A municipal drainage operator inspects its sewers with its own crews and repairs its own machines. It needs a pipe inspection crawler robot: a tethered vehicle that carries a camera along a sewer and shows a crew at the manhole the whole wall, including the far side of joints.

One machine must serve narrow street sewers and large collectors. The crew refits it at the roadside for the next bore, and no sealed space may be opened for that. The camera should look along the middle of the pipe. Its height is set once per run, at the manhole and without tools. The operator's rope fork lowers the crawler on two 10 mm pins that point inward, and must let go without anyone climbing down. The existing reel and tether stay in use.

| Need | Target or limit |
|---|---|
| Volume | 200 a year |
| Round bores | 250 to 1,500 mm |
| Camera axis | within 25 mm of centre, bores 250 to 600 mm |
| View | endless rotation at 18°/s; pan ±120° at 35°/s |
| Speed | 15 m/min from 450 mm bore, 9 m/min below |
| Extra load strapped on top | 30 kg |
| Tether (given) | 120 m, 2.8 ohm loop, 72 V, 4 A at most, data pair; drags with up to 70 N |
| Power at the crawler | 240 W |
| Recovery pull | 750 N on each of two bridle legs |
| Size, camera lowered | 680 x 410 x 260 mm |
| Mass | 22 kg |
| Sealing | IP68, at 5 m of water |
| Surroundings | -20 to 55 °C, grit, sewage |
| Camera head exchanged in the operator's workshop | 30 minutes, hand tools |

## Design

**Two wheel sizes on one axle**

The bore range sets the layout. Wheels 230 mm across climb debris and give speed, but at the track they need for stability their shoulders span about 413 mm corner to corner, so they can't enter a 250 mm pipe. Small wheels alone would be slow and low in a collector. I keep a 130 mm conical pipe wheel on each axle and bolt the large pneumatic wheel outside it with four M5 screws. Refitting opens no seal.

In a 250 mm bore the pipe wheels fill the sides and leave 146 mm between them. Bearing caps, collars and hooks need part of that, so the body is 114 mm wide. Tracks would run on their edges in a round pipe. Steered wheels would add moving joints, so the crawler steers by driving its two sides differently.

**What the wheels must push**

The worst case is a turn on the spot with 30 kg aboard, about 49 kg in all. With friction of 0.5, wheelbase 255 and track 295 mm, each side needs 0.5 × 479 N × 127.5/295 = 104 N, or 11.9 N m on a 115 mm tyre radius.

Two 24 V planetary gear motors each give 7 N m at 50 rpm. A 2:1 bevel pair makes that 14 N m at 25 rpm, before gear losses. If the gears lose a tenth, 12.6 N m remain, which is a thin margin. The tyres then run at 18 m/min and the pipe wheels at 10.

All four wheels must drive. With the large wheels on, at 19 kg and friction of 0.5, they pull 93 N against the tether's 70 N, while one axle with half the weight would pull only 47 N.

**Torque through a 90 mm bay**

The motors are 112 mm long and can't lie across the bay. They lie lengthwise, side by side, and the bevel pairs turn the drive to the rear axles. The pinions have their own needle bearings, so the tooth forces stay off the reducers.

A chain to the front axle would need a tensioner inside the sealed body. I use five idlers of 30 teeth between axle gears of 20, module 1.5. Their centre distances add up to exactly 255 mm, and both axles turn the same way. The whole train fits between motor and wall with a 7 mm face.

With a side's full torque on the front wheel, a tooth takes 14/0.015 = 933 N, or 933/(7 × 1.5 × 0.32) = 278 MPa at its root. That calls for case-hardened 16MnCr5. An idler pin takes two such forces, 1.87 kN, against a needle bearing rated at 6.7 kN.

**Keeping sewage out**

Each stub axle runs in two ball bearings behind a double-lip seal, and is hardened stainless 420 because grit reaches the seal. Seals alone would give no warning of a leak. Body and head are therefore filled with dry air at 0.7 bar and watched by a pressure sensor each. Five metres of water press with 0.49 bar. Filled at 20 °C, the air still holds about 0.58 bar at 0 °C and 0.9 bar at 55 °C, below the relief valves' 1.2 bar.

**Camera height by hand**

The height is set once per run, so a motor would add a seal, wiring and a fault for little use. A single arm would tilt the head by up to 68°. Two pairs of 215 mm links form a parallelogram that keeps it level.

A sprung pin drops into one of eight holes, 9.7° apart. On the tyres the lens stands from 126 to 320 mm high. The largest step is 36 mm, so in bores up to 700 mm the lens is never more than 18 mm off centre.

The head side weighs about 3.3 kg and needs 32 N × 0.215 m = 7 N m at the bottom. A 200 N gas strut on a 21 mm lever gives 4.2 N m there, and two small torsion springs at the carrier help it. Near the top it has about 3 N m to spare. Either way the pin, 60 mm from its pivot, holds about 50 N at most when the crawler stands still.

**A head that turns without end**

Endless rotation rules out a cable across that joint, so a capsule slip ring sits in the hollow spindle. Pan is limited to ±135° by a peg in a groove, and an ordinary lead in a loose loop is enough.

If the crawler lands on its nose at 2 g, the head's bearing takes 371 N × 0.151 m = 56 N m at the fork's tips, or 60 N m at a corner of the panned pod. One crossed roller bearing of 30 × 55 × 10 mm carries that with a static safety of about 2.6, or 2.0 with the crawler ballasted to 23.8 kg. A pair of ball bearings would make the neck longer.

Two equal 16 rpm gear motors drive the axes. Through 18:80 teeth rotation runs at 21°/s with 1.4 N m, and through 18:40 pan runs at just over 40°/s with 0.65 N m. I allow 0.7 and 0.3 N m for imbalance and seal drag, still to be measured. A blow slips a clutch at 0.5 N m on each pinion, before it reaches the reducer.

**Wires past turning gears**

The tether enters a keyed socket in the tail, and a converter makes 24 V. A printed nylon duct keeps the leads in lanes under the drives and away from the gears. The head's 7 mm lead leaves through a gland, follows one upper link and enters the carrier through a swivelling elbow.

**Cut from bar and plate**

At 200 a year, casting tools for the housings would serve few pieces. Housings are milled from 6061; the body, the spine and the lift's links are anodised. Round pieces are turned, while links and lowering hooks are laser-cut. Milling asks for rounded pocket corners and flat sealing faces. Rubber is moulded straight onto the pipe wheel hubs, and the rims are spun steel. Tyres, motors, bearings, seals and camera block are bought.

**Order of assembly and repair**

Gears go into the open underside, and each axle slides through them from outside with its bearing cap. Motors, board and duct follow from below, then the belly plate. The head is closed as a unit and held on the carrier by four screws from inside. To exchange it, the workshop lets out the head's air, takes out two pivot screws, six screws of the carrier's back and those four, and pulls its plugs.

An axle seal costs more work. The belly plate's 20 screws must come out to reach the axle's clip, and at the rear axles the wire duct as well. I accept that for a clip that can't be lost in the pipe.

**Check**

- Volume: the processes suit 200 a year, and only the rubber tread needs a mould of its own; the machine hours have still to be worked out.
- Bores: met for fit. With hooks on, the pipe wheels pass from about 235 mm and the tyres from about 420 mm. Lighting at 1,500 mm is to be tested.
- Centring: met, 18 mm at worst. Above about 700 mm the camera stays below centre.
- View: range met, ±135° and endless. Speeds of 21 and 40°/s are to be tested against seal drag.
- Speed: met by the gearing, about 17 and 9.7 m/min where the wheels run on their shoulders in a narrow bore.
- 30 kg on top: missed, for want of a fixing that lets the camera rise. A strap round the body between the wheels, or a load wider than the 50 mm between the upper links, keeps the camera lowered. Strap eyes on the body and a way to carry 30 kg clear of the rising links have to be worked out. The spine cover is strong enough: taken across its 28 mm opening on a strip equally wide, 300 N gives 8 MPa at the crown. Turning on the spot is to be tested.
- Tether drag: missed. On the pipe wheels alone the crawler is about 6 kg lighter, and at friction 0.5 it pulls only some 64 N on a flat floor. In slime at friction 0.3, even with the large wheels, the unladen crawler pulls only 56 N and falls short; extra load helps where the bore has room. Removable ballast, left off under the 30 kg load, must bring it to at least 70/(0.3 × 9.81) = 23.8 kg: about 5 kg with the large wheels and 11 kg on the pipe wheels, whose room in a 250 mm bore has to be worked out. The 0.3 is a guess and leaves no margin, so a pull test in slime must settle the weight. It is over the 22 kg limit, so may the ballast count as extra load?
- Power: met. At the drives' current limit the crawler takes 207 W, 3.3 A at 63 V.
- Existing reel and tether: open. Which plug and which modem do they have? Socket and modem must match them.
- Recovery pull: met straight back only. M6 eyes, marked 75 kg or 736 N, would miss it by 2 %, so the eyes are M8, marked 140 kg or 1,373 N. Their 13 mm shanks and the tap's run-out need about 17 mm, more than the 16 mm tail wall. They therefore sit 92 mm apart, behind the bay's corners. A 14 mm radius there leaves 3 mm of metal round the ends of the holes, so the threads are blind and the tail stays sealed. A bridle's legs lean inward, though, across the upright rings. Shims must turn the rings flat, where DIN 580 allows 95 kg or 932 N up to 45°.
- Size: met, 614 × 369 × 230 mm.
- Mass: met without ballast. My sum with both wheel sets is about 19 kg, to be weighed.
- Lowering: the hooks' 13 mm seats take the pins; release is to be tested.
- IP68 and temperature: to be tested by dipping and in a climate chamber.
- Grit and sewage: not shown. Most of the head, the rear housing, the bearing caps, the wheel hubs and their adapters are bare aluminium under stainless screws, and must be anodised too.
- Refitting without opening a seal: met.
- Head exchange: to be tested.

There is no parking brake. The tether stops the crawler only from rolling away from the manhole. If the unpowered motors don't hold it the other way in a slope test, it needs a brake. A landing on the nose at 2 g would pull the two folded lower links with 371 × 218/13.8 = 5.9 kN, or 2.9 kN each. Ballasted to 23.8 kg, it would be 467 × 218/13.8 = 7.4 kN, or 3.7 kN each, and the lift's pivots are to be tested for that. The far link, which alone carries the lock, is bent as well: 467 N × 155 mm on 5 × 16.5 mm gives 319 MPa, and 6061-T6 yields at 276. It must be made thicker. The lift's pivots are unsealed and will wear first, so their bushes are cheap, separate pieces.

To the buyer: the model that follows still lacks ballast, a fixing for the load on top, shims for the tow eyes, a thicker far lower link and part of its anodising. All five hold up its release.

design.py (build123d, millimetres) builds the pieces and their assembly, and ends with product, the parts list, where each made piece names the folder of its shop programs. Its other words: bodies: what moves as one, the first standing still; joins: how the copies of a body hold; joints: a tree, each at 0 in the pose drawn; stops: copies that meet at the end of a range; loops: pins that close a linkage; couples: gears, screws, belts and cables; rolls: how it runs on the floor; springs: their two ends; cables: drawn only; order: each copy with the way it comes from, and how far; show: about six seconds of the product at work; along: threaded on before the wire is fixed; carries: the load of its use; yearly: how many are made in a year; spec: the ratings, loads, sizes and flows of such a product; drives: what moves each axis; tools: tool points with their payload. Part 1 of 4:

FILE: design.py
"""Tethered four-wheel sewer inspection crawler with a hand-set lift and a pan-and-rotate camera head."""

from math import acos, asin, atan, atan2, cos, degrees, hypot, pi, radians, sin, sqrt, tan

from build123d import *


# Chassis sizes are measured from the middle of the front axle: x to the tail, y to the far side, z up.
TYRE_R, WHEELBASE, WHEEL_Y = 115, 255, 147.5
NOSE, TAIL, BOTTOM, DECK = -32, 352, -27, 29
BODY_Y, DECK_Y, BAND_TOP, LOBE_R, BAND_CHAMFER, NOSE_CHAMFER = 57, 50, 16, 28, 2.5, 8
BAY_FRONT, BAY_REAR, BAY_Y, BAY_TOP, CORNER_R = -21, 336, 45, 25, 6.5
BLOCK_R, BLOCK_Y, BOSS_Z = 14, 8, 17  # inner bearing blocks and bosses under the deck
BELLY_T, BELLY_SEAT, BELLY_POCKET = 5, 3, 2
BELLY_SCREWS = [(x, s * y) for x, y in [(-27.5, 17), *((x, 52.3) for x in range(-26, 346, 53)), (345, 17)] for s in (-1, 1)]
SOCKET_D, SOCKET_SCREWS = 20, [(y, z) for y in (-12, 12) for z in (-12, 12)]
TOW_EYES, TOW_CORNER_R, FILL_VALVE, VALVE_THREAD = [(-46, 0), (46, 0)], 14, (331, -34), 8  # the bay's tail corners leave metal round the eyes' threads
RELIEF_VALVE = (FILL_VALVE[0], -FILL_VALVE[1])

# Wheel drive
GEAR_MODULE, AXLE_TEETH, IDLER_TEETH, BACKLASH = 1.5, 20, 30, 0.12
IDLER_XS = [GEAR_MODULE * ((AXLE_TEETH + IDLER_TEETH) / 2 + k * IDLER_TEETH) for k in range(5)]
GEAR_Y, IDLER_W, IDLER_BEARING, IDLER_CAP = 36.9, 7, (8, 12, 8), (20, 4)
IDLER_JOURNAL, IDLER_SEAT, IDLER_ROOT_R = 7.99, 14.04, 0.5  # h5 under the needles; a press fit in the body
IDLER_HEAD_Y = BODY_Y - IDLER_CAP[1]
IDLER_SEAL_Y = (BAY_Y + IDLER_HEAD_Y) / 2
BEVEL_TEETH, PINION_TEETH, BEVEL_FACE, BEVEL_FRONT = 30, 15, 7.5, 26
BEVEL_SPACER, AXLE_PLAY = (12.1, 18, 16), 0.3  # the end play of gears and spacer lets the axle's clip into its groove
SPACER_Y = BEVEL_FRONT - BEVEL_SPACER[2]
AXLE_CLIP_Y = SPACER_Y - AXLE_PLAY  # beside the block, where the axle is hardly bent and the clip keeps the block's bearing in its seat
MOTOR_Y, MOTOR_D, MOTOR_L, MOTOR_FACE = 17, 32, 112, 204
MOTOR_SCREW_R, BULKHEAD_X0, BULKHEAD_X, BULKHEAD_X1, BULKHEAD_Y, BULKHEAD_FOOT = 13, 200, 219, 229.5, 34, -19
PINION_BEARING, THRUST_WASHER = (14, 20, 12), (8.1, 13.8, 0.5)  # two needle bearings and a washer keep the tooth forces off each reducer
PINION_SEAT, BRAKE_SCREW = BULKHEAD_X1 - 2 * PINION_BEARING[2], (211, 20)
BULKHEAD_SCREWS, BULKHEAD_DOWELS = [(BULKHEAD_X, s * 8) for s in (-1, 1)], [(BULKHEAD_X, s * 16) for s in (-1, 1)]
INNER_BEARING_Y, AXLE_BEARING_Y, SPIGOT_D, AXLE_SEAL_Y = 2, 50, 38, 61
AXLE_TIP_D = 11.98  # slides into the block's bearing, which floats on it
CAP_SCREWS = [(sx * 24 * cos(radians(25)), sz * 24 * sin(radians(25))) for sx in (-1, 1) for sz in (-1, 1)]
CAP_SEAT, CAP_FLANGE_Y, AXLE_SHOULDER, AXLE_END, AXLE_COLLAR_D = 59.8, 64, 69, 89, 36
GEAR_KEY, WHEEL_KEY, PINION_KEY = (4, 22, 38), (5, 14, 81), (2, 14, 11)  # DIN 6885 A: width, length, middle
MAIN_BOARD_X, MAIN_BOARD, MAIN_BOARD_HOLES = 51, (70, 62), [(x, y) for x in (-30, 30) for y in (-26, 26)]
MAIN_PLUGS = {"supply": (28, 0), "left motor": (28, 14), "right motor": (28, -14), "left encoder": (16, 26.5), "right encoder": (16, -26.5),
              "modem": (-30, -11), "head": (-30, 11), "rear camera": (-17, -26.5), "brake": (-4, -26.5)}
DRIVER_X, SINK, SINK_PAD_T = 16, (16, 42, 6), 0.5  # a pedestal under the deck takes the wheel drivers' heat through a pad

# Wire duct
DUCT_X0, DUCT_X1, DUCT_Y, DUCT_BOTTOM, DUCT_WALL, DUCT_EAR_T = 110, 282, 12, -28.5, 1.5, 3
DUCT_COMBS, DUCT_NOTCH, WELL_Y = (DUCT_X0, 142, 174, 205, 243, DUCT_X1 - 2), (182, 195), 32.5
DUCT_SCREWS, DUCT_NOSE_SCREW = [(223, s * 17.5) for s in (-1, 1)], (-14, 0)
LANE_Z, LANES = -23.5, {"head": (-8, 4), "supply": (-2.3, 3.2), "data": (2, 2.4), "rear camera": (5.8, 2.4), "brake": (9.4, 2)}  # y and diameter of each lead

# Wheels
PIPE_WHEEL_Y0, PIPE_WHEEL_Y1, PIPE_WHEEL_R, PIPE_PLATE_R, PIPE_PLATE_T, PIPE_RIBS = 73, 99, 65, 42, 4, 24
PIPE_HUB_R, PIPE_HUB_WEB, PIPE_HUB_WELL, AXLE_WASHER = 22, AXLE_END + 0.5, 22, (8.4, 20, 3)  # the axle's screw lies sunk in the hub
ADAPTER_WEB, ADAPTER_R, ADAPTER_FLANGE_Y, ADAPTER_SCREW_R = 107, 43, 132, 16
HUB_D, HUB_BORE, HUB_HALF, HUB_FLANGE, HUB_MOUTH = 45, 41.5, 13, 6, (42, 3)
RIM_T, BOLT_R, VALVE_R, VALVE_ANGLE = 1.5, 33, 36.5, 135
RIM_INSIDE = [(22.6, RIM_T), (46.5, RIM_T, 4), (50, 25.2, 6), (65, 27.5)]  # four-inch split rim
LUGS, LUG_ROOT_R = 16, 88
AXLE_ANGLES, LUG_ANGLES = (30, 45, 156, 9), (20, 20, 7, 13)

# Lift
UPPER_PIVOT, LOWER_PIVOT, LINK_RUN, LINK_RISE, LIFT_RANGE = (251, 53), (207, 41), 215, 9, 70
LINK_L, LINK_SLOPE = hypot(LINK_RUN, LINK_RISE), degrees(atan2(LINK_RISE, LINK_RUN))
LINK_T, UPPER_Y, LOWER_Y, LINK_HALF, PIVOT_BUSH = 5, 25, 51, 10, (10, 12, 6)
LEAD_HOLE, LINK_STOP, STOP_D, LOWER_LINK_HOLES, SPINE_EAR_T = (-181, 1), (187, 33), 9, [(-46, 5.5), (-36, -1.5)], 8.5
STRUT_FOOT, STRUT_ARM, STRUT_Y, STRUT_STROKE = (228, 36), 140, 38, 36  # on the far side
LOCK_R, LOCK_ANGLE, LOCK_STEP, LOCK_STEPS, LOCK_PIN_D, LOCK_STROKE = 60, 210, 9.7, 7, 6, 6  # index lock about the far lower pivot
QUADRANT_T, QUADRANT_W, QUADRANT_SPACER, QUADRANT_SCREWS = 3, 14, (5.3, 15, 2), [(-LOCK_R, 2.25), (-32, 2.25)]
QUADRANT_Y = LOWER_Y + LINK_T + QUADRANT_SPACER[2]
BRACKET_TOP, BRACKET_SEAT, BRACKET_SCREWS = 73.5, 66, [(14.5, -8), (14.5, 8)]  # measured from the lock's pin
SPRING_WIRE, SPRING_R, SPRING_PITCH, SPRING_COILS, SPRING_Y, SPRING_PRELOAD = 2, 6.5, 2.3, 7, 3.5, 80
HOOK_T, HOOK_CHAMFER, HOOK_SCREWS = 5, 0.7, [(99, -12), (99, 5)]

# Spine and rear housing
ROOF_Z, ROOF_R = 8, 68
SPINE_X0, SPINE_X1, SPINE_Y, SPINE_TOP, SPINE_FLOOR = 82, 265, 24, 68.5, 39
SPINE_ROOM, SPINE_SCREWS, SPINE_SEAT, SPINE_WAY = (90, 242, 14), [(112, 0), (180, 0)], 33.5, (98, 0)
COVER_X1, COVER_SEAT = 277, 71.5
COVER_SCREWS = [(x, s * y) for x, y in ((86.5, 17.5), (153, 19.5), (205, 19.5), (272, 17.5)) for s in (-1, 1)]
MODULE, MODULE_XS, MODULE_PITCH, MODULE_SIDE = (54, 23), (149, 210), 47, 7.5
HOUSING_X0, HOUSING_X1, HOUSING_NECK, NECK_BLEND, REAR_CAP_T, GLAND = 279, 311, 30, 3, 9, (-40.5, 46.5)
HOUSING_SCREWS, HOUSING_WAY, GLAND_CORE = [(296, -25), (296, 25)], (296, 0), 20
REAR_CAP_SCREWS = [(s * y, z) for y, z in ((45, 34.5), (45, 49), (22, 67.5)) for s in (-1, 1)]
REAR_CAP_EDGE, REAR_CAP_POCKET, REAR_CAMERA_Z, REAR_CAMERA_SCREWS = 0.6, (6.5, 3.2), 57, (-10, 10)

# Carrier sizes are measured from the head's axis at the carrier's front face.
CARRIER_X, HEAD_Z, HOOD_R, HOOD_Y, HOOD_L, HOOD_FLOOR, CHEEK_X, BACK_T = -45, 11, 70, 44, 66, 23, 28, 4
EAR = (UPPER_PIVOT[0] - LINK_RUN - CARRIER_X, UPPER_PIVOT[1] + LINK_RISE - HEAD_Z)
CHEEK_PIVOT = (LOWER_PIVOT[0] - LINK_RUN - CARRIER_X, LOWER_PIVOT[1] + LINK_RISE - HEAD_Z)
EAR_R, EAR_Y0, EAR_Y1, FOOT_X, CHEEK_HOLE = 8.5, 30.1, 41, 33, (49, 48)
HATCH_X, HATCH_W, HATCH_Z = 39, 33, 67.5
HATCH_SCREWS = [(x, y) for x in (-13, 13) for y in (-13, 13)]
BACK_SCREWS = [(s * y, z) for y, z in ((45.5, 27.5), (45.5, 46), (15, 64)) for s in (-1, 1)]
BACK_GLAND, HEAD_BOARD, HEAD_BOARD_Z, HEAD_BOARD_YS, STANDOFF = (16, 34.5), (64, 25), 43, (-28, 28), 6
ELBOW_KNEE, ELBOW_LEG, ELBOW_ANGLE = 9, 11, 70  # the carrier's gland looks at the hole in the link
HEAD_FILL, HEAD_RELIEF, HOOD_WALL = (18, 32.5), (18, 45), 10  # the head's valves are on the far side
WIRE_WAY_D, AIR_HOLE_R, AIR_WAY_D = 8, 21, 2.5  # the slip ring's plug passes the way; air ways lead the fill to gear room, arms and pod
HEAD_PLUGS, CHIN_R, CHIN_ANGLE = {"lead": (-8.3, 8.5), "rotate motor": (8.7, 8.5), "slip ring": (12, -8.5)}, 37, 115
PLATE_T, PLATE_SCREWS = 6, [(s * y, z) for y, z in ((27, 34), (18, 48)) for s in (-1, 1)]
FLANGE_FACE, FLANGE_SEAT, COLLAR_R, COLLAR_FACE, COLLAR_SEAT = -24, -17, 50, -30, -27
COLLAR_EDGE, FLANGE_COVE, COLLAR_CROWN = FLANGE_FACE - 2.6, (58, -21.5, 14), (44.7, COLLAR_FACE, 12)
FLANGE_SCREWS = [(64 * sin(radians(a)), 64 * cos(radians(a))) for a in (-122, -90, -45, 0, 45, 90, 122)]
COLLAR_SCREWS = [(s * r * sin(radians(a)), r * cos(radians(a))) for r, a in ((42, 35), (42, 100), (34.5, 160)) for s in (-1, 1)]  # the last two, behind the spindle

# Head drives
HEAD_MODULE, HEAD_PINION, ROLL_TEETH, PAN_TEETH, PAN_IDLER, HEAD_BACKLASH, HEAD_GEAR_W = 0.8, 18, 80, 40, 30, 0.07, 4
ROLL_MOTOR_Z = HEAD_MODULE * (ROLL_TEETH + HEAD_PINION) / 2
PAN_IDLER_XS = [HEAD_MODULE * ((PAN_TEETH + PAN_IDLER) / 2 + k * PAN_IDLER) for k in range(2)]
PAN_MOTOR_X, PAN_MOTOR_FACE = PAN_IDLER_XS[1] + HEAD_MODULE * (PAN_IDLER + HEAD_PINION) / 2, 29
HEAD_MOTOR_D, HEAD_MOTOR_L, HEAD_MOTOR_SCREWS, HEAD_MOTOR_WALL, PINION_OFF, SHAFT_FLAT, PINION_BORE = 20, 48, (-7.5, 7.5), 3, 6, 0.5, 4.03
CLUTCH_RING, CLUTCH_TORQUE = (8, 9, HEAD_GEAR_W), 0.5  # each pinion slips on its hub at the reducer's peak torque, in N m
# The head turns in one crossed roller bearing, C0 8.36 kN on a pitch circle of 41.5. Set down on its nose at 2 g it takes 56 N m: static safety 2.7.
ROLL_BEARING, ROLL_SHOULDER_D, GEAR_FLOOR = (30, 55, 10), 47, -12
ROLL_RING_PROUD = 0.15  # the split outer ring stands out of its seat, so that the collar bears on it first
ROLL_HUB_X, ROLL_GEAR_X = FLANGE_FACE + ROLL_BEARING[2], GEAR_FLOOR + 0.5
ROLL_WEB_X, ROLL_SPIGOT_D, ROLL_MOTOR_FACE = ROLL_HUB_X + 3.5, 16, ROLL_GEAR_X + HEAD_GEAR_W + PINION_OFF
ROLL_DOWEL, *ROLL_SCREWS = [(11 * cos(radians(a)), 11 * sin(radians(a))) for a in (30, *range(0, 360, 60))]
HOME_R, HOME_ANGLE, HOME_SWITCH, HOME_MAGNET = 26, 120, (4, 6), (4, 2)  # they meet when the head is upright
PAN_STOP_R, PAN_STOP_ANGLE, PAN_STOP_D, PAN_STOP_DEPTH = 11.5, 45, 4, 2.2  # keeps the pod from wringing its wires, and gives its zero
SPINDLE_FACE, SPINDLE_SEAT, SPINDLE_SCREWS = -36, -34, [(y, z) for y in (-30, 30) for z in (-12, 12)]
WEAR_SLEEVE, SPINDLE_SEAL, GROMMET_L, AIR_SLOT = (34.5, 35, 6.2), (35, 42, 4), 3.5, (3, 1.5)
SLIP_RING_SCREWS = [(9.5 * cos(radians(a)), 9.5 * sin(radians(a))) for a in (60, 180, 300)]

# Fork and pod sizes are measured from where the two head axes cross.
ROLL, PAN, PAN_RANGE = 5, 56, 270
HEAD_R, FORK_REAR, FORK_TIP, THROAT_R, THROAT_FILLET, ARM_IN, ARM_OUT = 45, 94, -40, 52, 8, 26, 31
FIN_GROOVES, FIN_GROOVE_W, WING_X, WING_Y, WING_TAPER, GAP_CHAMFER_Y = [(6.5, 37), (13.5, 36), (20.5, 34)], 3.2, 35, 39.5, 53, 35.5
ARM_COVER_TOP, ARM_COVER_FLAT, ARM_COVER_SEAT, ARM_NOSE = 43, 17.5, 37, -23
ARM_SCREWS = [(x, s * 23.4) for x in (-15, 16, 88) for s in (-1, 1)]
PAN_BEARING_Z, ARM_BOSS, PAN_GEAR_Z, TRUNNION_FOOT, TRUNNION_SEAT = 30, 34.9, 35.4, 22, 33.9
PAN_SEAL, PAN_SEAL_Z, PAN_LIP_D = (17, 23, 3), ARM_IN + 0.8, 18.5  # the fill presses each seal against a lip of its arm
ARM_ROOM_TOP, POD_WAY, POD_WAY_D, ARM_AIR_WAY = PAN_GEAR_Z + HEAD_GEAR_W + 0.6, (76, 13.5), 5.5, (69, -13.5)
WAVE_SPRING, TRUNNION_JOURNAL, TRUNNION_BORE, POD_GROMMET_D = (17.1, 19.8, 0.6), 16.97, 4.5, 5
TRUNNION_SCREWS, TRUNNION_COUNTERBORE = [(5.4 * cos(radians(a)), 5.4 * sin(radians(a))) for a in (60, 180, 300)], 4.8
POD_SOCKET, POD_PLUG, POD_PLUG_IN, POD_LEAD_D = (5, 14), (4, 15), 5, 1.8  # diameter and length; they lie in the open lower arm
CLIP_X, CLIP_W, CLIP_T, CLIP_REACH = 58, 6, 0.8, 3.5  # one P-clip holds the socket and one the pod's lead
CLIP_SCREWS = [(CLIP_X, s * (POD_WAY[1] - d / 2 - CLIP_REACH)) for s, d in ((1, POD_SOCKET[0]), (-1, POD_LEAD_D))]
POD_FRONT, POD_REAR, POD_Y, POD_Z, POD_FLAT, POD_FACET, BEZEL_T = -34, 29, 44, 25, 26, -25, 2.5
BEZEL_SCREWS, WINDOW_D, WINDOW_T = [(y, z) for y in (-23.5, 23.5) for z in (-19.5, 19.5)], 36, 3
LAMP_Y, LAMP_W, LAMP_H, LAMP_R, LED_Z = 31.5, 19, 36, 9, 7.5
LAMP_LEDGE, LAMP_FLOOR, LED_BOARD, LED_SCREWS, LED_WIRES, LED_WIRE_WAY = -22.5, -18, (15, 30), (-4.8, 4.8), -5.5, 3
LAMP_AIR_WAY = (LAMP_Y - 4.4, 12.8)  # leads the fill past the board to the seal of the lens
LED_BOARD_T, LED_PAD_T = 0.8, 0.3
LAMP_SHOULDER, LAMP_GAP, LAMP_GLAND = -24, 0.3, 0.8  # a flexible bond beds each lens, and an O-ring round its spigot seals it
LAMP_HEEL, LAMP_FLANGE_X = 19.7, POD_FRONT + 4  # the bezel's screws clamp a flange of each lens against the fill, 70 N at relief
POD_ROOM, POD_BACK_T, POD_SPIGOT = (29, 18.5), 4, 3
POD_BACK_SCREWS, ZOOM_SCREWS = [(y, z) for y in (-35, 35) for z in (-10, 10)], (-22, 22)

BOARD_T = 1.6
N7 = 0.02  # so much tighter than the bearing is a seat that has a shoulder on one side only
R6 = 0.035  # and so much a seat in light metal that holds a drawn cup by its grip alone
PITCH = {2: 0.4, 2.5: 0.45, 3: 0.5, 4: 0.7, 5: 0.8, 6: 1, 8: 1.25, 10: 1, 12: 1.5}
CLEAR = {2: 2.4, 2.5: 2.9, 3: 3.4, 4: 4.5, 5: 5.5, 6: 6.6, 8: 9}
GROOVE = {1.5: (2.1, 1.15), 2: (2.7, 1.55)}  # cord: width and depth of its groove
X, Y, Z = Vector(1, 0, 0), Vector(0, 1, 0), Vector(0, 0, 1)
ADD, CUT, KEEP = Mode.ADD, Mode.SUBTRACT, Mode.INTERSECT
SIDES = (-1, 1)


# ---------------------------------------------------------------- sketches and features

def outline(points):
    """A face through points (u, v); a third number rounds that corner, a negative one chamfers it."""
    corners, runs = [Vector(*p[:2]) for p in points], []
    for k, point in enumerate(points):
        here, size = corners[k], point[2] if len(point) > 2 else 0
        back, ahead = (corners[k - 1] - here).normalized(), (corners[(k + 1) % len(points)] - here).normalized()
        half = radians(back.get_angle(ahead)) / 2
        leg = size / tan(half) if size > 0 else -size
        crest = [here + (back + ahead).normalized() * (size / sin(half) - size)] if size > 0 else []
        runs.append([here + back * leg, *crest, here + ahead * leg])
    with BuildSketch() as sketch:
        with BuildLine():
            for before, run in zip(runs[-1:] + runs, runs):
                for piece in ([before[-1], run[0]], run):
                    if (piece[0] - piece[-1]).length > 1e-6:
                        (ThreePointArc if len(piece) == 3 else Line)(*piece)
        make_face()
    return sketch.face()


def box(u0, u1, v0, v1, corner=0):
    return outline([(u0, v0, corner), (u1, v0, corner), (u1, v1, corner), (u0, v1, corner)])


def both_sides(points):
    """A face that is symmetric about u = 0, from the corners of its right half."""
    return outline(points + [(-p[0], *p[1:]) for p in reversed(points)])


def disc(d, u=0, v=0):
    with BuildSketch() as sketch:
        with Locations((u, v)):
            Circle(d / 2)
    return sketch.face()


def arch(radius, middle, half_width, floor, corner=0, foot=0):
    """A section with a flat floor, upright sides and a roof that is curved about v = middle."""
    with BuildSketch() as sketch:
        add(disc(2 * radius, 0, middle))
        add(box(-half_width, half_width, floor, middle + radius + 1), mode=KEEP)
        for height, size in ((-1, corner), (0, foot)):
            if size:
                fillet([v for v in sketch.vertices().filter_by(lambda v: abs(v.X) > half_width - 0.01).group_by(Axis.Y)[height]], size)
    return sketch.face()


def grown(face, by):
    return Face(face.outer_wire().offset_2d(by))


def along_x(face, x0, x1, mode=ADD):
    """Extrudes a (y, z) sketch."""
    extrude(Plane.YZ.offset(x0) * face, x1 - x0, dir=X, mode=mode)


def along_y(face, y0, y1, mode=ADD):
    """Extrudes an (x, z) sketch."""
    extrude(Plane.XZ.offset(-y0) * face, y1 - y0, dir=Y, mode=mode)


def along_z(face, z0, z1, mode=ADD):
    """Extrudes an (x, y) sketch."""
    extrude(Plane.XY.offset(z0) * face, z1 - z0, dir=Z, mode=mode)


def turned(points, axis=Axis.Z, mode=ADD):
    """Revolves a profile of (radius, length) about Z or X."""
    plane = Plane.XZ if axis == Axis.Z else Plane(Vector(), x_dir=Y, z_dir=-Z)
    revolve(plane * outline(points), axis, mode=mode)


def round_pattern(feature, count, start=0, mode=ADD):
    add([feature.rotate(Axis.Z, start + k * 360 / count, transform=True) for k in range(count)], mode=mode)


def at_x(x, points):
    return [Vector(x, y, z) for y, z in points]


def at_y(y, points):
    return [Vector(x, y, z) for x, z in points]


def at_z(z, points):
    return [Vector(x, y, z) for x, y in points]


def seats(places, way):
    return [Plane(place, z_dir=way).location for place in places]


def holes(places, way, d, depth, lead=0):
    """Holes into a face that looks along way, with a lead-in chamfer."""
    with Locations(*seats(places, way)):
        Cylinder(d / 2, depth, align=(Align.CENTER, Align.CENTER, Align.MAX), mode=CUT)
        if lead:
            Cone(d / 2, d / 2 + lead, lead, align=(Align.CENTER, Align.CENTER, Align.MAX), mode=CUT)


def tapped(places, way, size, engaged):
    """Blind threads for screws that enter by engaged, with run-out and core hole below."""
    thread = round(engaged + 1.6 * PITCH[size] + 0.05, 1)
    holes(places, way, size, thread)
    holes(places, way, size - PITCH[size], round(thread + 1.6 * PITCH[size] + 0.05, 1))


def reamed(places, way, d, depth):
    """Blind dowel holes, with the drill's run-out below."""
    holes(places, way, d, depth, 0.3)
    holes(places, way, d - 0.2, depth + 0.6)


def counterbored(heads, way, size, grip, d, sunk):
    """Screw holes, given by the faces that the heads bear on."""
    holes(heads, way, CLEAR[size], grip)
    holes([head + way * sunk for head in heads], way, d, sunk)


def seal_groove(line, cord):
    """The sketch of an O-ring groove whose middle follows the edge of line."""
    half = GROOVE[cord][0] / 2
    return Face(grown(line, half).outer_wire(), [grown(line, -half).outer_wire()])


def keyway(width, bore):
    """DIN 6885 keyway of a hub, toward +x."""
    return box(0, bore / 2 + {2: 1, 4: 1.8, 5: 2.3}[width], -width / 2, width / 2)


def key_seat(key, shaft):
    width, length, middle = key
    along_x(box(-width / 2, width / 2, middle - length / 2, middle + length / 2, width / 2), key_floor(key, shaft), shaft, CUT)


def key_floor(key, shaft):
    return shaft / 2 - {2: 1.2, 4: 2.5, 5: 3}[key[0]]


def polar(r, angle):
    return r * cos(radians(angle)), r * sin(radians(angle))


def tooth_half_angle(module, teeth, backlash, r):
    """Half the angle that a 20 degree involute tooth fills at radius r."""
    pitch_r, involute = module * teeth / 2, lambda a: tan(a) - a
    pressure = acos(min(pitch_r * cos(radians(20)) / r, 1))
    return degrees((pi * module / 2 - backlash) / 2 / pitch_r + involute(radians(20)) - involute(pressure))


def spur(module, teeth, backlash):
    """An involute spur gear's section, with a tooth on +x."""
    pitch_r = module * teeth / 2
    tip, root = pitch_r + module, pitch_r - 1.25 * module
    start = max(pitch_r * cos(radians(20)), root + 0.4 * module)
    flank = [(r, tooth_half_angle(module, teeth, backlash, r)) for r in (start, (start + tip) / 2, tip)]
    foot = (root, min(flank[0][1] + degrees(0.22 * module / root), 170 / teeth))
    rise, fall = ([polar(r, s * a) for r, a in (foot, *flank)] for s in SIDES)
    with BuildLine() as tooth:
        for side in (rise, fall):
            Line(*side[:2])
            ThreePointArc(*side[1:])
        ThreePointArc(rise[-1], (tip, 0), fall[-1])
        Line(fall[0], polar(root, 360 / teeth - foot[1]))
    return Face(Wire([edge.rotate(Axis.Z, k * 360 / teeth) for k in range(teeth) for edge in tooth.edges()]))


def meshing(angle, teeth, next_teeth):
    """The angle of the gear that lies toward +x of one that stands at angle."""
    return 180 + 180 / next_teeth - angle * teeth / next_teeth


# ---------------------------------------------------------------- rooms and the seal lines round them

BAY = box(BAY_FRONT, BAY_REAR, -BAY_Y, BAY_Y, CORNER_R)
SPINE_BAY = box(*SPINE_ROOM[:2], -SPINE_ROOM[2], SPINE_ROOM[2], CORNER_R)
HOUSING_ROOM = arch(ROOF_R - 10, ROOF_Z, 39, DECK + 8, 5.5, 5.5)
HOOD_ROOM = both_sides([(36, 28, CORNER_R), (36, 52, CORNER_R), (24, 58, CORNER_R)])
GEAR_ROOM = both_sides([(33.6, -33.6, 33.6), (33.6, 55, 16)])
ARM_ROOM = box(-18, 85, -18, 18, 14)
POD_BAY = box(-POD_ROOM[0], POD_ROOM[0], -POD_ROOM[1], POD_ROOM[1], CORNER_R)
FORK_BORE = 50
LAND = 1.9
SEAL_LINES = {
    "belly": grown(BAY, 2.3), "spine foot": box(86, 230, -21, 21, 6), "spine cover": grown(SPINE_BAY, LAND),
    "housing foot": box(284, 308, -34, 34, 8), "rear cap": grown(HOUSING_ROOM, LAND), "carrier back": grown(HOOD_ROOM, LAND),
    "carrier front": both_sides([(8, -11, 6), (39, 26, 6), (39, 44, 6), (22, 57, 8)]), "flange": grown(GEAR_ROOM, LAND),
    "arm": grown(ARM_ROOM, LAND), "pod back": grown(POD_BAY, LAND), "hatch": disc(22.5), "collar": disc(59.5),
    "spindle": disc(54.5), "window": disc(32.5), "socket": disc(24.5), "rear camera": box(-14, 14, -6.5, 6.5, 5)}
SEAL_DEPTH = GROOVE[1.5][1]


def groove(name):
    return seal_groove(SEAL_LINES[name], 1.5)


# ---------------------------------------------------------------- chassis

def side_band():
    """The raised band along each side of the body, with its lobes round the axles."""
    with BuildSketch() as band:
        add(box(NOSE - 10, TAIL + 10, BOTTOM - 10, BAND_TOP))
        with Locations((0, 0), (WHEELBASE, 0)):
            Circle(LOBE_R)
        fillet(band.vertices().filter_by(lambda v: NOSE < v.X < TAIL and abs(v.Y - BAND_TOP) < 0.01), CORNER_R)
    return band.face()


LOCK_FRAME = Plane((LOWER_PIVOT[0], 0, LOWER_PIVOT[1]), x_dir=X, z_dir=Y).location * Rot(0, 0, -LOCK_ANGLE) * Pos(LOCK_R, 0, 0)


def sink_plan():
    length, width, corner = SINK
    return box(-length / 2, length / 2, -width / 2, width / 2, corner)


def make_body():
    with BuildPart() as body:
        along_y(side_band(), -BODY_Y, BODY_Y)
        chamfer(body.faces().filter_by(Axis.Y).edges(), BAND_CHAMFER)
        along_y(box(NOSE, TAIL, BOTTOM, DECK), -DECK_Y, DECK_Y)
        along_y(outline([(NOSE, BOTTOM), (TAIL, BOTTOM), (TAIL, DECK), (NOSE, DECK, -NOSE_CHAMFER)]), -BODY_Y, BODY_Y, KEEP)
        along_z(BAY, BOTTOM, -BLOCK_R, CUT)
        front_block = [(BAY_FRONT, BLOCK_Y, CORNER_R), (BLOCK_R, BLOCK_Y, 2), (BLOCK_R, -BLOCK_Y, 2), (BAY_FRONT, -BLOCK_Y, CORNER_R)]
        along_z(outline([(BAY_FRONT, -BAY_Y, CORNER_R), (BAY_REAR, -BAY_Y, TOW_CORNER_R), (BAY_REAR, BAY_Y, TOW_CORNER_R), (BAY_FRONT, BAY_Y, CORNER_R), *front_block]), -BLOCK_R, BAY_TOP, CUT)
        along_z(box(WHEELBASE - BLOCK_R, WHEELBASE + BLOCK_R, -BLOCK_Y, BLOCK_Y, 2), -BLOCK_R, BAY_TOP)
        board_posts = [(MAIN_BOARD_X + x, y) for x, y in MAIN_BOARD_HOLES]
        for d, places in ((7, board_posts), (14, SPINE_SCREWS)):
            for place in places:
                along_z(disc(d, *place), BOSS_Z, BAY_TOP)
        along_z(Pos(MAIN_BOARD_X + DRIVER_X, 0) * sink_plan(), BOSS_Z + SINK_PAD_T, BAY_TOP)
        pad_x, pad_y = FILL_VALVE[0] - 8, FILL_VALVE[1] + 8
        pad = [(pad_x - CORNER_R, -BAY_Y - 1), (pad_x - CORNER_R, -BAY_Y), (pad_x, -BAY_Y, CORNER_R), (pad_x, pad_y, 4), (BAY_REAR, pad_y, CORNER_R),
               (BAY_REAR, pad_y + CORNER_R), (BAY_REAR + 1, pad_y + CORNER_R), (BAY_REAR + 1, -BAY_Y - 1)]
        for s in SIDES:
            along_z(outline([(p[0], s * p[1], *p[2:]) for p in pad]), BOSS_Z, BAY_TOP)
        tapped(at_z(BOSS_Z, board_posts), -Z, 3, 6.4)
        tapped(at_z(-BLOCK_R, [DUCT_NOSE_SCREW]), -Z, 3, 5)
        along_z(seal_groove(SEAL_LINES["belly"], 2), BOTTOM, BOTTOM + GROOVE[2][1], CUT)
        tapped(at_z(BOTTOM, BELLY_SCREWS), -Z, 3, 7)
        axles, idlers = [(0, 0), (WHEELBASE, 0)], [(x, 0) for x in IDLER_XS]
        for s in SIDES:
            holes(at_y(s * BODY_Y, axles), s * Y, SPIGOT_D, BODY_Y - AXLE_BEARING_Y, 0.8)
            holes(at_y(s * BODY_Y, axles), s * Y, 28, BODY_Y - BAY_Y)
            holes(at_y(s * BLOCK_Y, axles), s * Y, 21 - N7, BLOCK_Y - INNER_BEARING_Y, 0.4)  # for 6801
            holes(at_y(s * BLOCK_Y, axles), s * Y, 18.5, BLOCK_Y)
            tapped(at_y(s * BODY_Y, [(ax + x, z) for ax, _ in axles for x, z in CAP_SCREWS]), s * Y, 4, 7.2)
            holes(at_y(s * IDLER_HEAD_Y, idlers), s * Y, round(IDLER_SEAT), IDLER_HEAD_Y - BAY_Y, 0.4)
            holes(at_y(s * BODY_Y, idlers), s * Y, *IDLER_CAP, 0.4)
            tapped(at_y(s * BODY_Y, HOOK_SCREWS), s * Y, 5, 7)
        tapped([(LOCK_FRAME * Pos(u, v, BODY_Y)).position for u, v in BRACKET_SCREWS], Y, 5, 7)
        holes(at_z(DECK, SPINE_SCREWS), Z, 5, DECK - BOSS_Z)
        holes(at_z(DECK, [FILL_VALVE, RELIEF_VALVE]), Z, 8, DECK - BOSS_Z)
        for d, places in ((CLEAR[5], BULKHEAD_SCREWS + HOUSING_SCREWS), (4, BULKHEAD_DOWELS), (12, [SPINE_WAY, HOUSING_WAY])):
            holes(at_z(DECK, places), Z, d, DECK - BAY_TOP)
        holes([Vector(TAIL, 0, 0)], X, SOCKET_D, TAIL - BAY_REAR, 0.5)
        tapped(at_x(TAIL, SOCKET_SCREWS), X, 3, 7)
        tapped(at_x(TAIL, TOW_EYES), X, 8, 13)
    return body.part


def make_belly_plate():
    with BuildPart() as plate:
        along_z(box(NOSE, TAIL, -BODY_Y, BODY_Y, 2), BOTTOM - BELLY_T, BOTTOM)
        along_z(grown(BAY, -2), BOTTOM - BELLY_POCKET, BOTTOM, CUT)
        counterbored(at_z(BOTTOM - BELLY_SEAT, BELLY_SCREWS), -Z, 3, BELLY_SEAT, 6.5, BELLY_T - BELLY_SEAT)
    return plate.part


def motor_screws(y):
    return [(y + u, v) for u, v in (polar(MOTOR_SCREW_R, a) for a in range(45, 360, 90))]


def make_motor_bulkhead():
    with BuildPart() as bulkhead:
        along_x(both_sides([(BULKHEAD_Y, BULKHEAD_FOOT, 8), (BULKHEAD_Y, BAY_TOP, 2)]), BULKHEAD_X0, BULKHEAD_X1)
        for y in (-MOTOR_Y, MOTOR_Y):
            holes([Vector(BULKHEAD_X0, y, 0)], -X, MOTOR_D + 0.1, MOTOR_FACE - BULKHEAD_X0)
            holes([Vector(BULKHEAD_X1, y, 0)], X, PINION_BEARING[1] - R6, BULKHEAD_X1 - PINION_SEAT, 0.4)  # for two HK1412
            holes([Vector(PINION_SEAT, y, 0)], X, 10, PINION_SEAT - MOTOR_FACE)
            holes(at_x(BULKHEAD_X1, motor_screws(y)), X, CLEAR[3], BULKHEAD_X1 - MOTOR_FACE)
        tapped(at_z(BULKHEAD_FOOT, [BRAKE_SCREW, *DUCT_SCREWS]), -Z, 3, 5)
        tapped(at_z(BAY_TOP, BULKHEAD_SCREWS), Z, 5, 7.5)
        reamed(at_z(BAY_TOP, BULKHEAD_DOWELS), Z, 4, 4)
    return bulkhead.part


def make_wire_duct():
    """Walls the wiring off from the gears: a well round the main board, a channel under the drives, and a screen before the tail.
    It is open toward the belly, from where the leads are snapped into its combs."""
    roof, side, well, top = BULKHEAD_FOOT - DUCT_WALL, DUCT_Y + DUCT_WALL, WELL_Y + DUCT_WALL, BAY_TOP - 1
    front, screen = MAIN_BOARD_X - MAIN_BOARD[0] / 2, DUCT_X1 - DUCT_WALL
    with BuildPart() as duct:
        along_z(box(DUCT_X0, DUCT_X1, -side, side), roof, BULKHEAD_FOOT)
        along_z(box(DUCT_X0, DUCT_X0 + 10, -well, well), roof, BULKHEAD_FOOT)
        along_x(box(-well, well, DUCT_BOTTOM, BULKHEAD_FOOT), DUCT_X0, DUCT_X0 + DUCT_WALL)
        along_x(box(-well, well, DUCT_BOTTOM, BOSS_Z - 2), front - DUCT_WALL, front)
        along_x(box(2.5 - BAY_Y, BAY_Y - 2.5, DUCT_BOTTOM, top, 2), screen, DUCT_X1)
        for s in SIDES:
            along_y(box(front - DUCT_WALL, DUCT_X0 + 10, DUCT_BOTTOM, top), s * WELL_Y, s * well)
            along_y(box(DUCT_X0, DUCT_X1, DUCT_BOTTOM, BULKHEAD_FOOT), s * DUCT_Y, s * side)
            along_y(outline([(screen - 9, BULKHEAD_FOOT), (screen, BULKHEAD_FOOT), (screen, top), (screen - 1, top)]), s * DUCT_Y, s * side)
        along_y(box(*DUCT_NOTCH, DUCT_BOTTOM - 2, roof, 1), DUCT_Y, side, CUT)  # lets the brake resistor's lead in
        for x in DUCT_COMBS:
            along_x(box(-DUCT_Y, DUCT_Y, DUCT_BOTTOM, roof), x, x + 2)
        for y, d in LANES.values():
            along_x(disc(d, y, LANE_Z), DUCT_X0, DUCT_X1, CUT)
            along_x(Pos(y, 0) * both_sides([(0.5 * d, DUCT_BOTTOM), (0.4 * d, LANE_Z - 0.5 * d), (0.4 * d, LANE_Z)]), DUCT_X0, DUCT_X1, CUT)
        for x, y in DUCT_SCREWS:
            out = y / abs(y)
            along_z(outline([(x - 5, out * DUCT_Y), (x + 5, out * DUCT_Y), (x + 5, y + out * 5, 5), (x - 5, y + out * 5, 5)]), BULKHEAD_FOOT - DUCT_EAR_T, BULKHEAD_FOOT)
        nose = DUCT_NOSE_SCREW[0] - 5
        along_z(outline([(nose, -5, 5), (front, -5), (front, 5), (nose, 5, 5)]), -BLOCK_R - DUCT_EAR_T, -BLOCK_R)
        holes(at_z(BULKHEAD_FOOT, DUCT_SCREWS) + at_z(-BLOCK_R, [DUCT_NOSE_SCREW]), Z, CLEAR[3], DUCT_EAR_T)
    return duct.part


def make_bearing_cap():
    spigot = SPIGOT_D / 2 - 0.02
    with BuildPart() as cap:
        turned([(16, AXLE_BEARING_Y + 0.2, -0.4), (spigot, AXLE_BEARING_Y + 0.2, -0.5), (spigot, 52.5), (17.85, 52.5), (17.85, 54.6), (spigot, 54.6),
                (spigot, BODY_Y), (29, BODY_Y, -0.4), (29, CAP_FLANGE_Y, -0.4), (18, CAP_FLANGE_Y), (18, AXLE_SEAL_Y + 7, -1), (11, AXLE_SEAL_Y + 7),
                (11, AXLE_SEAL_Y + 6), (14, AXLE_SEAL_Y + 6), (14, AXLE_BEARING_Y + 9, -0.4), (16, AXLE_BEARING_Y + 9)])  # H7 for 6002 and a 20x28x6 seal
        counterbored(at_z(CAP_SEAT, CAP_SCREWS), Z, 4, CAP_SEAT - BODY_Y, 7.5, CAP_FLANGE_Y - CAP_SEAT)
    return cap.part


def make_stub_axle():
    tip = AXLE_TIP_D / 2
    with BuildPart() as axle:
        turned([(0, INNER_BEARING_Y - 1), (tip, INNER_BEARING_Y - 1, -0.6), (tip, AXLE_CLIP_Y - 1.15), (4.5, AXLE_CLIP_Y - 1.15), (4.5, AXLE_CLIP_Y), (6, AXLE_CLIP_Y),
                (6, AXLE_BEARING_Y + 0.5), (7.5, AXLE_BEARING_Y + 0.5, -0.5), (7.5, AXLE_BEARING_Y + 9), (10, AXLE_BEARING_Y + 9), (10, AXLE_SHOULDER, -0.5),
                (8.49, AXLE_SHOULDER), (8.49, AXLE_END, -0.6), (0, AXLE_END)])
        key_seat(GEAR_KEY, 12)
        key_seat(WHEEL_KEY, 17)
        tapped([Vector(0, 0, AXLE_END)], Z, 8, 12.5)
    return axle.part


def make_axle_collar():
    """Spreads the wheel's clamping force from the axle's shoulder, and shields the seal from grit."""
    length = PIPE_WHEEL_Y0 - AXLE_SHOULDER
    with BuildPart() as collar:
        turned([(8.55, 0), (AXLE_COLLAR_D / 2, 0, -0.4), (AXLE_COLLAR_D / 2, length, -0.4), (8.55, length, -0.3)])
    return collar.part


AXLE_GEAR_BORE = 12.02


def make_axle_gear():
    face = IDLER_W + 0.5
    with BuildPart() as gear:
        along_z(spur(GEAR_MODULE, AXLE_TEETH, BACKLASH), 0, face)
        along_z(disc(19.5), face, AXLE_BEARING_Y - GEAR_Y)
        holes([Vector(0, 0, AXLE_BEARING_Y - GEAR_Y)], Z, AXLE_GEAR_BORE, AXLE_BEARING_Y - GEAR_Y, 0.5)
        along_z(keyway(GEAR_KEY[0], 12), 0, AXLE_BEARING_Y - GEAR_Y, CUT)
    return gear.part


def make_axle_spacer():
    length = GEAR_Y - SPACER_Y
    with BuildPart() as spacer:
        turned([(6.1, 0), (10, 0, -0.4), (10, length, -0.4), (6.1, length, -0.4)])
        along_z(keyway(GEAR_KEY[0], 12), 0, length, CUT)
    return spacer.part


def make_idler_gear():
    with BuildPart() as gear:
        along_z(spur(GEAR_MODULE, IDLER_TEETH, BACKLASH), 0, IDLER_W)
        holes([Vector(0, 0, IDLER_W)], Z, IDLER_BEARING[1] - N7, IDLER_W, 0.5)  # for HN0808
        holes(at_z(IDLER_W, [polar(13.5, a) for a in range(0, 360, 60)]), Z, 8, IDLER_W)
    return gear.part


def make_idler_pin():
    """Case-hardened to 60 HRC, and kept dry by a cap over its head. With a side's whole torque on the front wheel it takes 1.87 kN,
    and 2.33 kN at the current limit: static safety 3.6 and 2.9 on the full-complement needles."""
    clip, journal, seat, head = GEAR_Y - 0.1, IDLER_JOURNAL / 2, IDLER_SEAT / 2, IDLER_HEAD_Y + 1.4
    with BuildPart() as pin:
        turned([(0, clip - 2), (journal, clip - 2, -0.4), (journal, clip - 0.75), (3, clip - 0.75), (3, clip), (journal, clip), (journal, BAY_Y, IDLER_ROOT_R), (seat, BAY_Y, -0.5),
                (seat, IDLER_SEAL_Y - 0.65), (6.2, IDLER_SEAL_Y - 0.65), (6.2, IDLER_SEAL_Y + 0.65), (seat, IDLER_SEAL_Y + 0.65), (seat, IDLER_HEAD_Y), (8.2, IDLER_HEAD_Y), (8.2, head, -0.3), (0, head)])
    return pin.part


def module_screws():
    return [(x + s * MODULE_PITCH / 2, s * MODULE_SIDE) for x in MODULE_XS for s in SIDES]


def make_spine():
    pivot_x, pivot_z = LOWER_PIVOT
    with BuildPart() as spine:
        along_z(box(SPINE_X0, SPINE_X1, -SPINE_Y, SPINE_Y, 1), DECK, SPINE_TOP)
        for s in SIDES:
            foot = [(pivot_x - 33, 20), (pivot_x - 33, SPINE_Y), (pivot_x - 27, SPINE_Y, 6), (pivot_x - 27, DECK_Y), (pivot_x + 10, DECK_Y), (pivot_x + 10, SPINE_Y, 6), (pivot_x + 16, SPINE_Y), (pivot_x + 16, 20)]
            along_z(outline([(p[0], s * p[1], *p[2:]) for p in foot]), DECK, DECK + 4)
            ear = [(pivot_x - 27, DECK), (pivot_x + 10, DECK), (pivot_x + 10, pivot_z + 7), (pivot_x - 9, pivot_z + 7), (pivot_x - 9, DECK + 9), (pivot_x - 27, DECK + 9)]
            along_y(outline(ear), s * (DECK_Y - SPINE_EAR_T), s * DECK_Y)
            holes(at_y(s * DECK_Y, [LOWER_PIVOT]), s * Y, 6, SPINE_EAR_T)
            tapped(at_y(s * DECK_Y, [LINK_STOP]), s * Y, 4, 5)
            tapped(at_y(s * SPINE_Y, [UPPER_PIVOT]), s * Y, 6, 8)
        tapped(at_y(SPINE_Y, [STRUT_FOOT]), Y, 5, 7.9)
        along_z(SPINE_BAY, SPINE_FLOOR, SPINE_TOP, CUT)
        along_z(groove("spine cover"), SPINE_TOP - SEAL_DEPTH, SPINE_TOP, CUT)
        along_z(groove("spine foot"), DECK, DECK + SEAL_DEPTH, CUT)
        counterbored(at_z(SPINE_SEAT, SPINE_SCREWS + BULKHEAD_SCREWS), Z, 5, SPINE_SEAT - DECK, 9.5, SPINE_FLOOR - SPINE_SEAT)
        reamed(at_z(DECK, BULKHEAD_DOWELS), -Z, 4, 4.5)
        holes(at_z(SPINE_FLOOR, [SPINE_WAY]), Z, 12, SPINE_FLOOR - DECK, 0.5)
        tapped(at_z(SPINE_FLOOR, module_screws()), Z, 4, 5)
        tapped(at_z(SPINE_TOP, COVER_SCREWS[:6]), Z, 3, 7)
    return spine.part


def make_spine_cover():
    with BuildPart() as cover:
        along_x(arch(ROOF_R, ROOF_Z, SPINE_Y, SPINE_TOP), SPINE_X0, COVER_X1 - 0.2)
        counterbored(at_z(COVER_SEAT, COVER_SCREWS), Z, 3, COVER_SEAT - SPINE_TOP, 6.5, 5)
    return cover.part


def rear_section():
    return arch(ROOF_R, ROOF_Z, DECK_Y, DECK, 6)


def make_rear_housing():
    with BuildPart() as housing:
        along_x(rear_section(), SPINE_X1 + 0.2, HOUSING_X1)
        for s in SIDES:
            beside_neck = [(SPINE_X1, s * HOUSING_NECK), (HOUSING_X0, s * HOUSING_NECK, NECK_BLEND), (HOUSING_X0, s * BODY_Y), (SPINE_X1, s * BODY_Y)]
            along_z(outline(beside_neck), DECK, ROOF_Z + ROOF_R, CUT)
        along_y(box(SPINE_X1, COVER_X1, SPINE_TOP, SPINE_TOP + 10), -DECK_Y, DECK_Y, CUT)
        along_x(HOUSING_ROOM, HOUSING_X0 + 6, HOUSING_X1, CUT)
        along_x(groove("rear cap"), HOUSING_X1 - SEAL_DEPTH, HOUSING_X1, CUT)
        along_z(groove("housing foot"), DECK, DECK + SEAL_DEPTH, CUT)
        holes(at_x(HOUSING_X0, [GLAND]), -X, 12, 10.5)  # M12x1.5 gland
        holes(at_x(HOUSING_X0, [GLAND]), -X, 12 - PITCH[12], GLAND_CORE)
        holes(at_z(DECK, HOUSING_SCREWS), -Z, 5, 8)
        holes(at_z(DECK, [HOUSING_WAY]), -Z, 12, 8, 0.5)
        tapped(at_x(HOUSING_X1, REAR_CAP_SCREWS), X, 3, 6.2)
        tapped(at_z(SPINE_TOP, COVER_SCREWS[6:]), Z, 3, 7)
    return housing.part


def rear_cap_pocket(y, z):
    """A screw head's pocket, which runs out through the nearest edge."""
    r, angle = REAR_CAP_POCKET[0] / 2, degrees(atan2(z - ROOF_Z, y) if abs(y) < HOUSING_NECK else atan2(0, y))
    return Pos(y, z) * Rot(0, 0, angle) * box(-r, 12, -r, r, r)


def make_rear_cap():
    back = HOUSING_X1 + REAR_CAP_T
    seat = back - REAR_CAP_POCKET[1]
    with BuildPart() as cap:
        along_x(rear_section(), HOUSING_X1, back)
        chamfer(cap.faces().sort_by(Axis.X)[-1].edges(), REAR_CAP_EDGE)
        for place in REAR_CAP_SCREWS:
            along_x(rear_cap_pocket(*place), seat, back, CUT)
        holes(at_x(seat, REAR_CAP_SCREWS), X, CLEAR[3], seat - HOUSING_X1)
        along_x(Pos(0, REAR_CAMERA_Z) * groove("rear camera"), back - SEAL_DEPTH, back, CUT)
        holes(at_x(back, [(y, REAR_CAMERA_Z) for y in REAR_CAMERA_SCREWS]), X, CLEAR[3], REAR_CAP_T)
        holes([Vector(back, 0, REAR_CAMERA_Z)], X, 6, REAR_CAP_T)
    return cap.part


def hook_section():
    with BuildSketch() as shape:
        with BuildLine():
            Polyline((69, 72), (82, 55), (82, -20), (112, -20), (112, 90))
            ThreePointArc((112, 90), (118.5, 96.5), (125, 90))
            Polyline((125, 90), (125, 86.5), (147, 85))
            ThreePointArc((147, 85), (152, 90), (149, 95.5))
            ThreePointArc((149, 95.5), (118, 106.5), (69, 72))
        make_face()
        with BuildLine():
            Polyline((75.5, 72.5), (81, 62.5), (107, 53.5), (107, 95))
            ThreePointArc((107, 95), (83.5, 85), (75.5, 72.5))
        make_face(mode=CUT)
        corners = {1.5: [(125, 86.5)], 3: [(82, 55), (75.5, 72.5), (81, 62.5)], 4: [(82, -20), (112, -20), (147, 85), (149, 95.5)], 5: [(107, 53.5)], 6: [(69, 72)], 8: [(107, 95)]}
        for radius, places in corners.items():
            fillet([shape.vertices().sort_by_distance(place)[0] for place in places], radius)
    return shape.face()

def make_lowering_hook():
    with BuildPart() as hook:
        along_z(hook_section(), 0, HOOK_T)
        chamfer(hook.faces().filter_by(Axis.Z).edges(), HOOK_CHAMFER)
        holes(at_z(HOOK_T, HOOK_SCREWS), Z, CLEAR[5], HOOK_T)
    return hook.part


# ---------------------------------------------------------------- wheels

def adapter_screws():
    return [polar(ADAPTER_SCREW_R, a) for a in range(45, 360, 90)]


def make_pipe_wheel_hub():
    length, web, well = PIPE_WHEEL_Y1 - PIPE_WHEEL_Y0, PIPE_HUB_WEB - PIPE_WHEEL_Y0, PIPE_HUB_WELL / 2
    with BuildPart() as hub:
        turned([(8.5, 0, -0.5), (PIPE_PLATE_R, 0), (PIPE_PLATE_R, PIPE_PLATE_T), (PIPE_HUB_R, PIPE_PLATE_T), (PIPE_HUB_R, length, -0.5), (well, length, -0.5), (well, web), (8.5, web)])
        along_z(keyway(WHEEL_KEY[0], 17), 0, length, CUT)
        tapped(at_z(length, adapter_screws()), Z, 5, 8)
    return hub.part


def make_pipe_wheel_tread():
    width = PIPE_WHEEL_Y1 - PIPE_WHEEL_Y0
    with BuildPart(mode=Mode.PRIVATE) as gap:
        along_z(outline([(45, -1.6), (PIPE_WHEEL_R + 1, -4.6), (PIPE_WHEEL_R + 1, 4.6), (45, 1.6)]), 6, width + 1)
        turned([(30, 4), (60, 4), (58.5, 16.5, 6), (44, 24), (30, 24)], mode=CUT)
    with BuildPart() as tread:
        turned([(PIPE_PLATE_R, 0), (PIPE_WHEEL_R, 0), (PIPE_WHEEL_R - 1, 20, 8), (49, width), (43, width), (40, 10, 3), (PIPE_HUB_R, 10), (PIPE_HUB_R, PIPE_PLATE_T), (PIPE_PLATE_R, PIPE_PLATE_T)])
        round_pattern(gap.part, PIPE_RIBS, 180 / PIPE_RIBS, CUT)
    return tread.part


def bolt_circle(start=0):
    return [polar(BOLT_R, start + a) for a in range(0, 360, 90)]


def make_wheel_adapter():
    face, spigot = WHEEL_Y - HUB_FLANGE / 2 - RIM_T, PIPE_HUB_WELL / 2 - 0.02
    with BuildPart() as adapter:
        turned([(8, PIPE_WHEEL_Y1 - 3), (spigot, PIPE_WHEEL_Y1 - 3, -0.5), (spigot, PIPE_WHEEL_Y1), (24, PIPE_WHEEL_Y1, -2), (24, ADAPTER_FLANGE_Y), (ADAPTER_R, ADAPTER_FLANGE_Y, -0.6), (ADAPTER_R, face, -1),
                (HUB_D / 2, face, -0.5), (HUB_D / 2, WHEEL_Y - HUB_HALF - 0.3), (HUB_BORE / 2, WHEEL_Y - HUB_HALF - 0.3), (HUB_BORE / 2, ADAPTER_WEB), (8, ADAPTER_WEB, -0.5)])
        holes(at_z(PIPE_WHEEL_Y1, adapter_screws()), -Z, CLEAR[5], ADAPTER_WEB - PIPE_WHEEL_Y1)
        holes(at_z(ADAPTER_FLANGE_Y, bolt_circle()), -Z, 8, face - ADAPTER_FLANGE_Y)
        holes(at_z(ADAPTER_FLANGE_Y, bolt_circle(45)), -Z, 6.6, face - ADAPTER_FLANGE_Y, 1)
    return adapter.part


def make_rim_hub():
    tube, half, mouth, step = HUB_D / 2 - 0.03, HUB_FLANGE / 2, HUB_MOUTH[0] / 2, HUB_HALF - HUB_MOUTH[1]
    with BuildPart() as hub:
        turned(across([(HUB_BORE / 2, step), (mouth, step), (mouth, HUB_HALF, -0.3), (tube, HUB_HALF, -0.4), (tube, half), (ADAPTER_R + 1, half)]))
        holes(at_z(half, bolt_circle()), Z, CLEAR[8], HUB_FLANGE)
        along_z(Rot(0, 0, VALVE_ANGLE) * box(VALVE_R - 5.5, ADAPTER_R + 12, -5.5, 5.5, 5.5), -half, half, CUT)  # way for the valve
    return hub.part


def make_rim_half():
    (r0, z0), (r1, z1, bend), (r2, z2, flare), (r3, z3) = RIM_INSIDE
    wall, lip = Vector(r2 - r1, z2 - z1).normalized(), Vector(r3 - r2, z3 - z2).normalized()
    normals = [Vector(0, -1), Vector(wall.Y, -wall.X), Vector(lip.Y, -lip.X)]
    heel, knee = (Vector(*p) + (a + b) * (RIM_T / (1 + a.dot(b))) for p, a, b in zip(((r1, z1), (r2, z2)), normals, normals[1:]))
    edge = Vector(r3, z3) + normals[2] * RIM_T
    with BuildPart() as rim:
        turned([*RIM_INSIDE, (edge.X, edge.Y), (knee.X, knee.Y, flare - RIM_T), (heel.X, heel.Y, bend + RIM_T), (r0, 0)])
        holes(at_z(RIM_T, bolt_circle()), Z, CLEAR[8], RIM_T)
        holes(at_z(RIM_T, [polar(VALVE_R, VALVE_ANGLE)]), Z, 10, RIM_T)
    return rim.part


def across(points):
    """The corners of a section that is symmetric about v = 0, from those of one half."""
    return points + [(p[0], -p[1], *p[2:]) for p in reversed(points)]


def make_tyre():
    with BuildPart(mode=Mode.PRIVATE) as lug:
        plans = [[(25 + w, -4), (29 + w, 1), (14 + w, 19), (3.5 + w, 28), (4 + w, 38), (-4 - w, 38), (-3.5 - w, 26), (8 - w, 15), (24 - w, -3 - w)] for w in (3.2, 0.4)]
        loft([Plane.YZ.offset(x) * outline(plan) for x, plan in zip((78, TYRE_R + 1), plans)])
        turned([(LUG_ROOT_R, -10), (TYRE_R, -10), (TYRE_R, 11, 36), (107, 29, 1.5), (LUG_ROOT_R, 33)], mode=KEEP)
        along_z(box(93.5, 101.5, -1.7, 1.7, 1.7), 29.8, 36, CUT)
    with BuildPart() as tyre:
        turned(across([(104, 16, 26), (LUG_ROOT_R, 31.8), (LUG_ROOT_R, 34.2, 0.6), (85, 34.7, 0.6), (84.6, 33.7), (73, 35.5, 22), (65.6, 30), (65.3, 29.05), (51.3, 26.9, 4.5), (50.1, 19)]))
        round_pattern(lug.part, LUGS)
        round_pattern(lug.part.mirror(Plane.XY), LUGS, 180 / LUGS)
        turned(across([(98.6, 13.5, 22), (80, 30.5, 14), (57, 18.9), (45, 18.9)]), mode=CUT)
    return tyre.part


def make_inner_tube():
    with BuildPart() as tube:
        turned(across([(98.5, 13.5, 22), (80, 30.4, 14), (50.2, 15.3, 4)]))
        along_x(disc(5.5), VALVE_R, 51)
        turned(across([(97, 12.8, 20.5), (79.8, 28.6, 12.5), (51.7, 14.4, 2.5)]), mode=CUT)
        for d, z0, z1 in ((9.4, -2.9, 15), (7.6, 15, 23), (10, 23, 35), (8, 35, 37)):  # Schrader 8V1 valve with its cap
            along_z(disc(min(d, 9.6), VALVE_R), z0, z1)
    return tube.part


# ---------------------------------------------------------------- lift

def upper_link_blank():
    with BuildPart() as link:
        along_z(outline([(-LINK_L - 9, -9, 9), (-LINK_L + 12, -9), (-LINK_L + 16, -LINK_HALF), (-14, -LINK_HALF), (-12, -12), (12, -12, 12), (12, 14, 12), (-11, 14, 3), (-15, LINK_HALF, 3),
                         (-LINK_L + 16, LINK_HALF), (-LINK_L + 12, 9), (-LINK_L - 9, 9, 9)]), 0, LINK_T)
        holes(at_z(LINK_T, [(-36, 1)]), Z, 9, LINK_T)
    return link.part


def upper_link(outer_face):
    with BuildPart() as link:
        add(upper_link_blank())
        holes(at_z(LINK_T, [(0, 0), (-LINK_L, 0)]), Z, PIVOT_BUSH[1], LINK_T)
        along_z(box(-LINK_L - 10, -LINK_L + 23, -12, 12), outer_face - 1, outer_face + 1, CUT)
    return link.part


def make_near_upper_link():
    with BuildPart() as link:
        add(upper_link(LINK_T))
        for z, way in ((LINK_T, Z), (0, -Z)):
            holes(at_z(z, [LEAD_HOLE]), way, 12.5, LINK_T, 0.6)
    return link.part


def make_far_upper_link():
    with BuildPart() as link:
        add(upper_link(0))
        holes(at_z(LINK_T, [(-STRUT_ARM, 0)]), Z, 5, LINK_T)  # M5 for the strut
    return link.part


def lower_link(screws):
    stop = Vector(LINK_STOP[0] - LOWER_PIVOT[0], LINK_STOP[1] - LOWER_PIVOT[1]).rotate(Axis.Z, LINK_SLOPE)
    with BuildPart() as link:
        along_z(outline([(-LINK_L - 10.5, -10.5, 10.5), (-LINK_L + 10, -10.5, 4), (-LINK_L + 16, -6, 4), (-15, -6), (-11, -10.5, 3), (10.5, -10.5, 10.5), (10.5, 10.5, 10.5), (-LINK_L - 10.5, 10.5, 10.5)]), 0, LINK_T)
        along_z(box(stop.X - 6, stop.X + 6, stop.Y - 6, stop.Y + STOP_D / 2 + 0.3, 4), 0, LINK_T, CUT)  # meets its stop only when the link is bent down
        holes(at_z(LINK_T, [(0, 0), (-LINK_L, 0)]), Z, PIVOT_BUSH[1], LINK_T)
        holes(at_z(LINK_T, screws), Z, 5, LINK_T)  # M5
    return link.part


def make_lower_link():
    return lower_link(LOWER_LINK_HOLES)


def make_far_lower_link():
    return lower_link(QUADRANT_SCREWS)


SLEEVE_L = PIVOT_BUSH[2] + 0.1
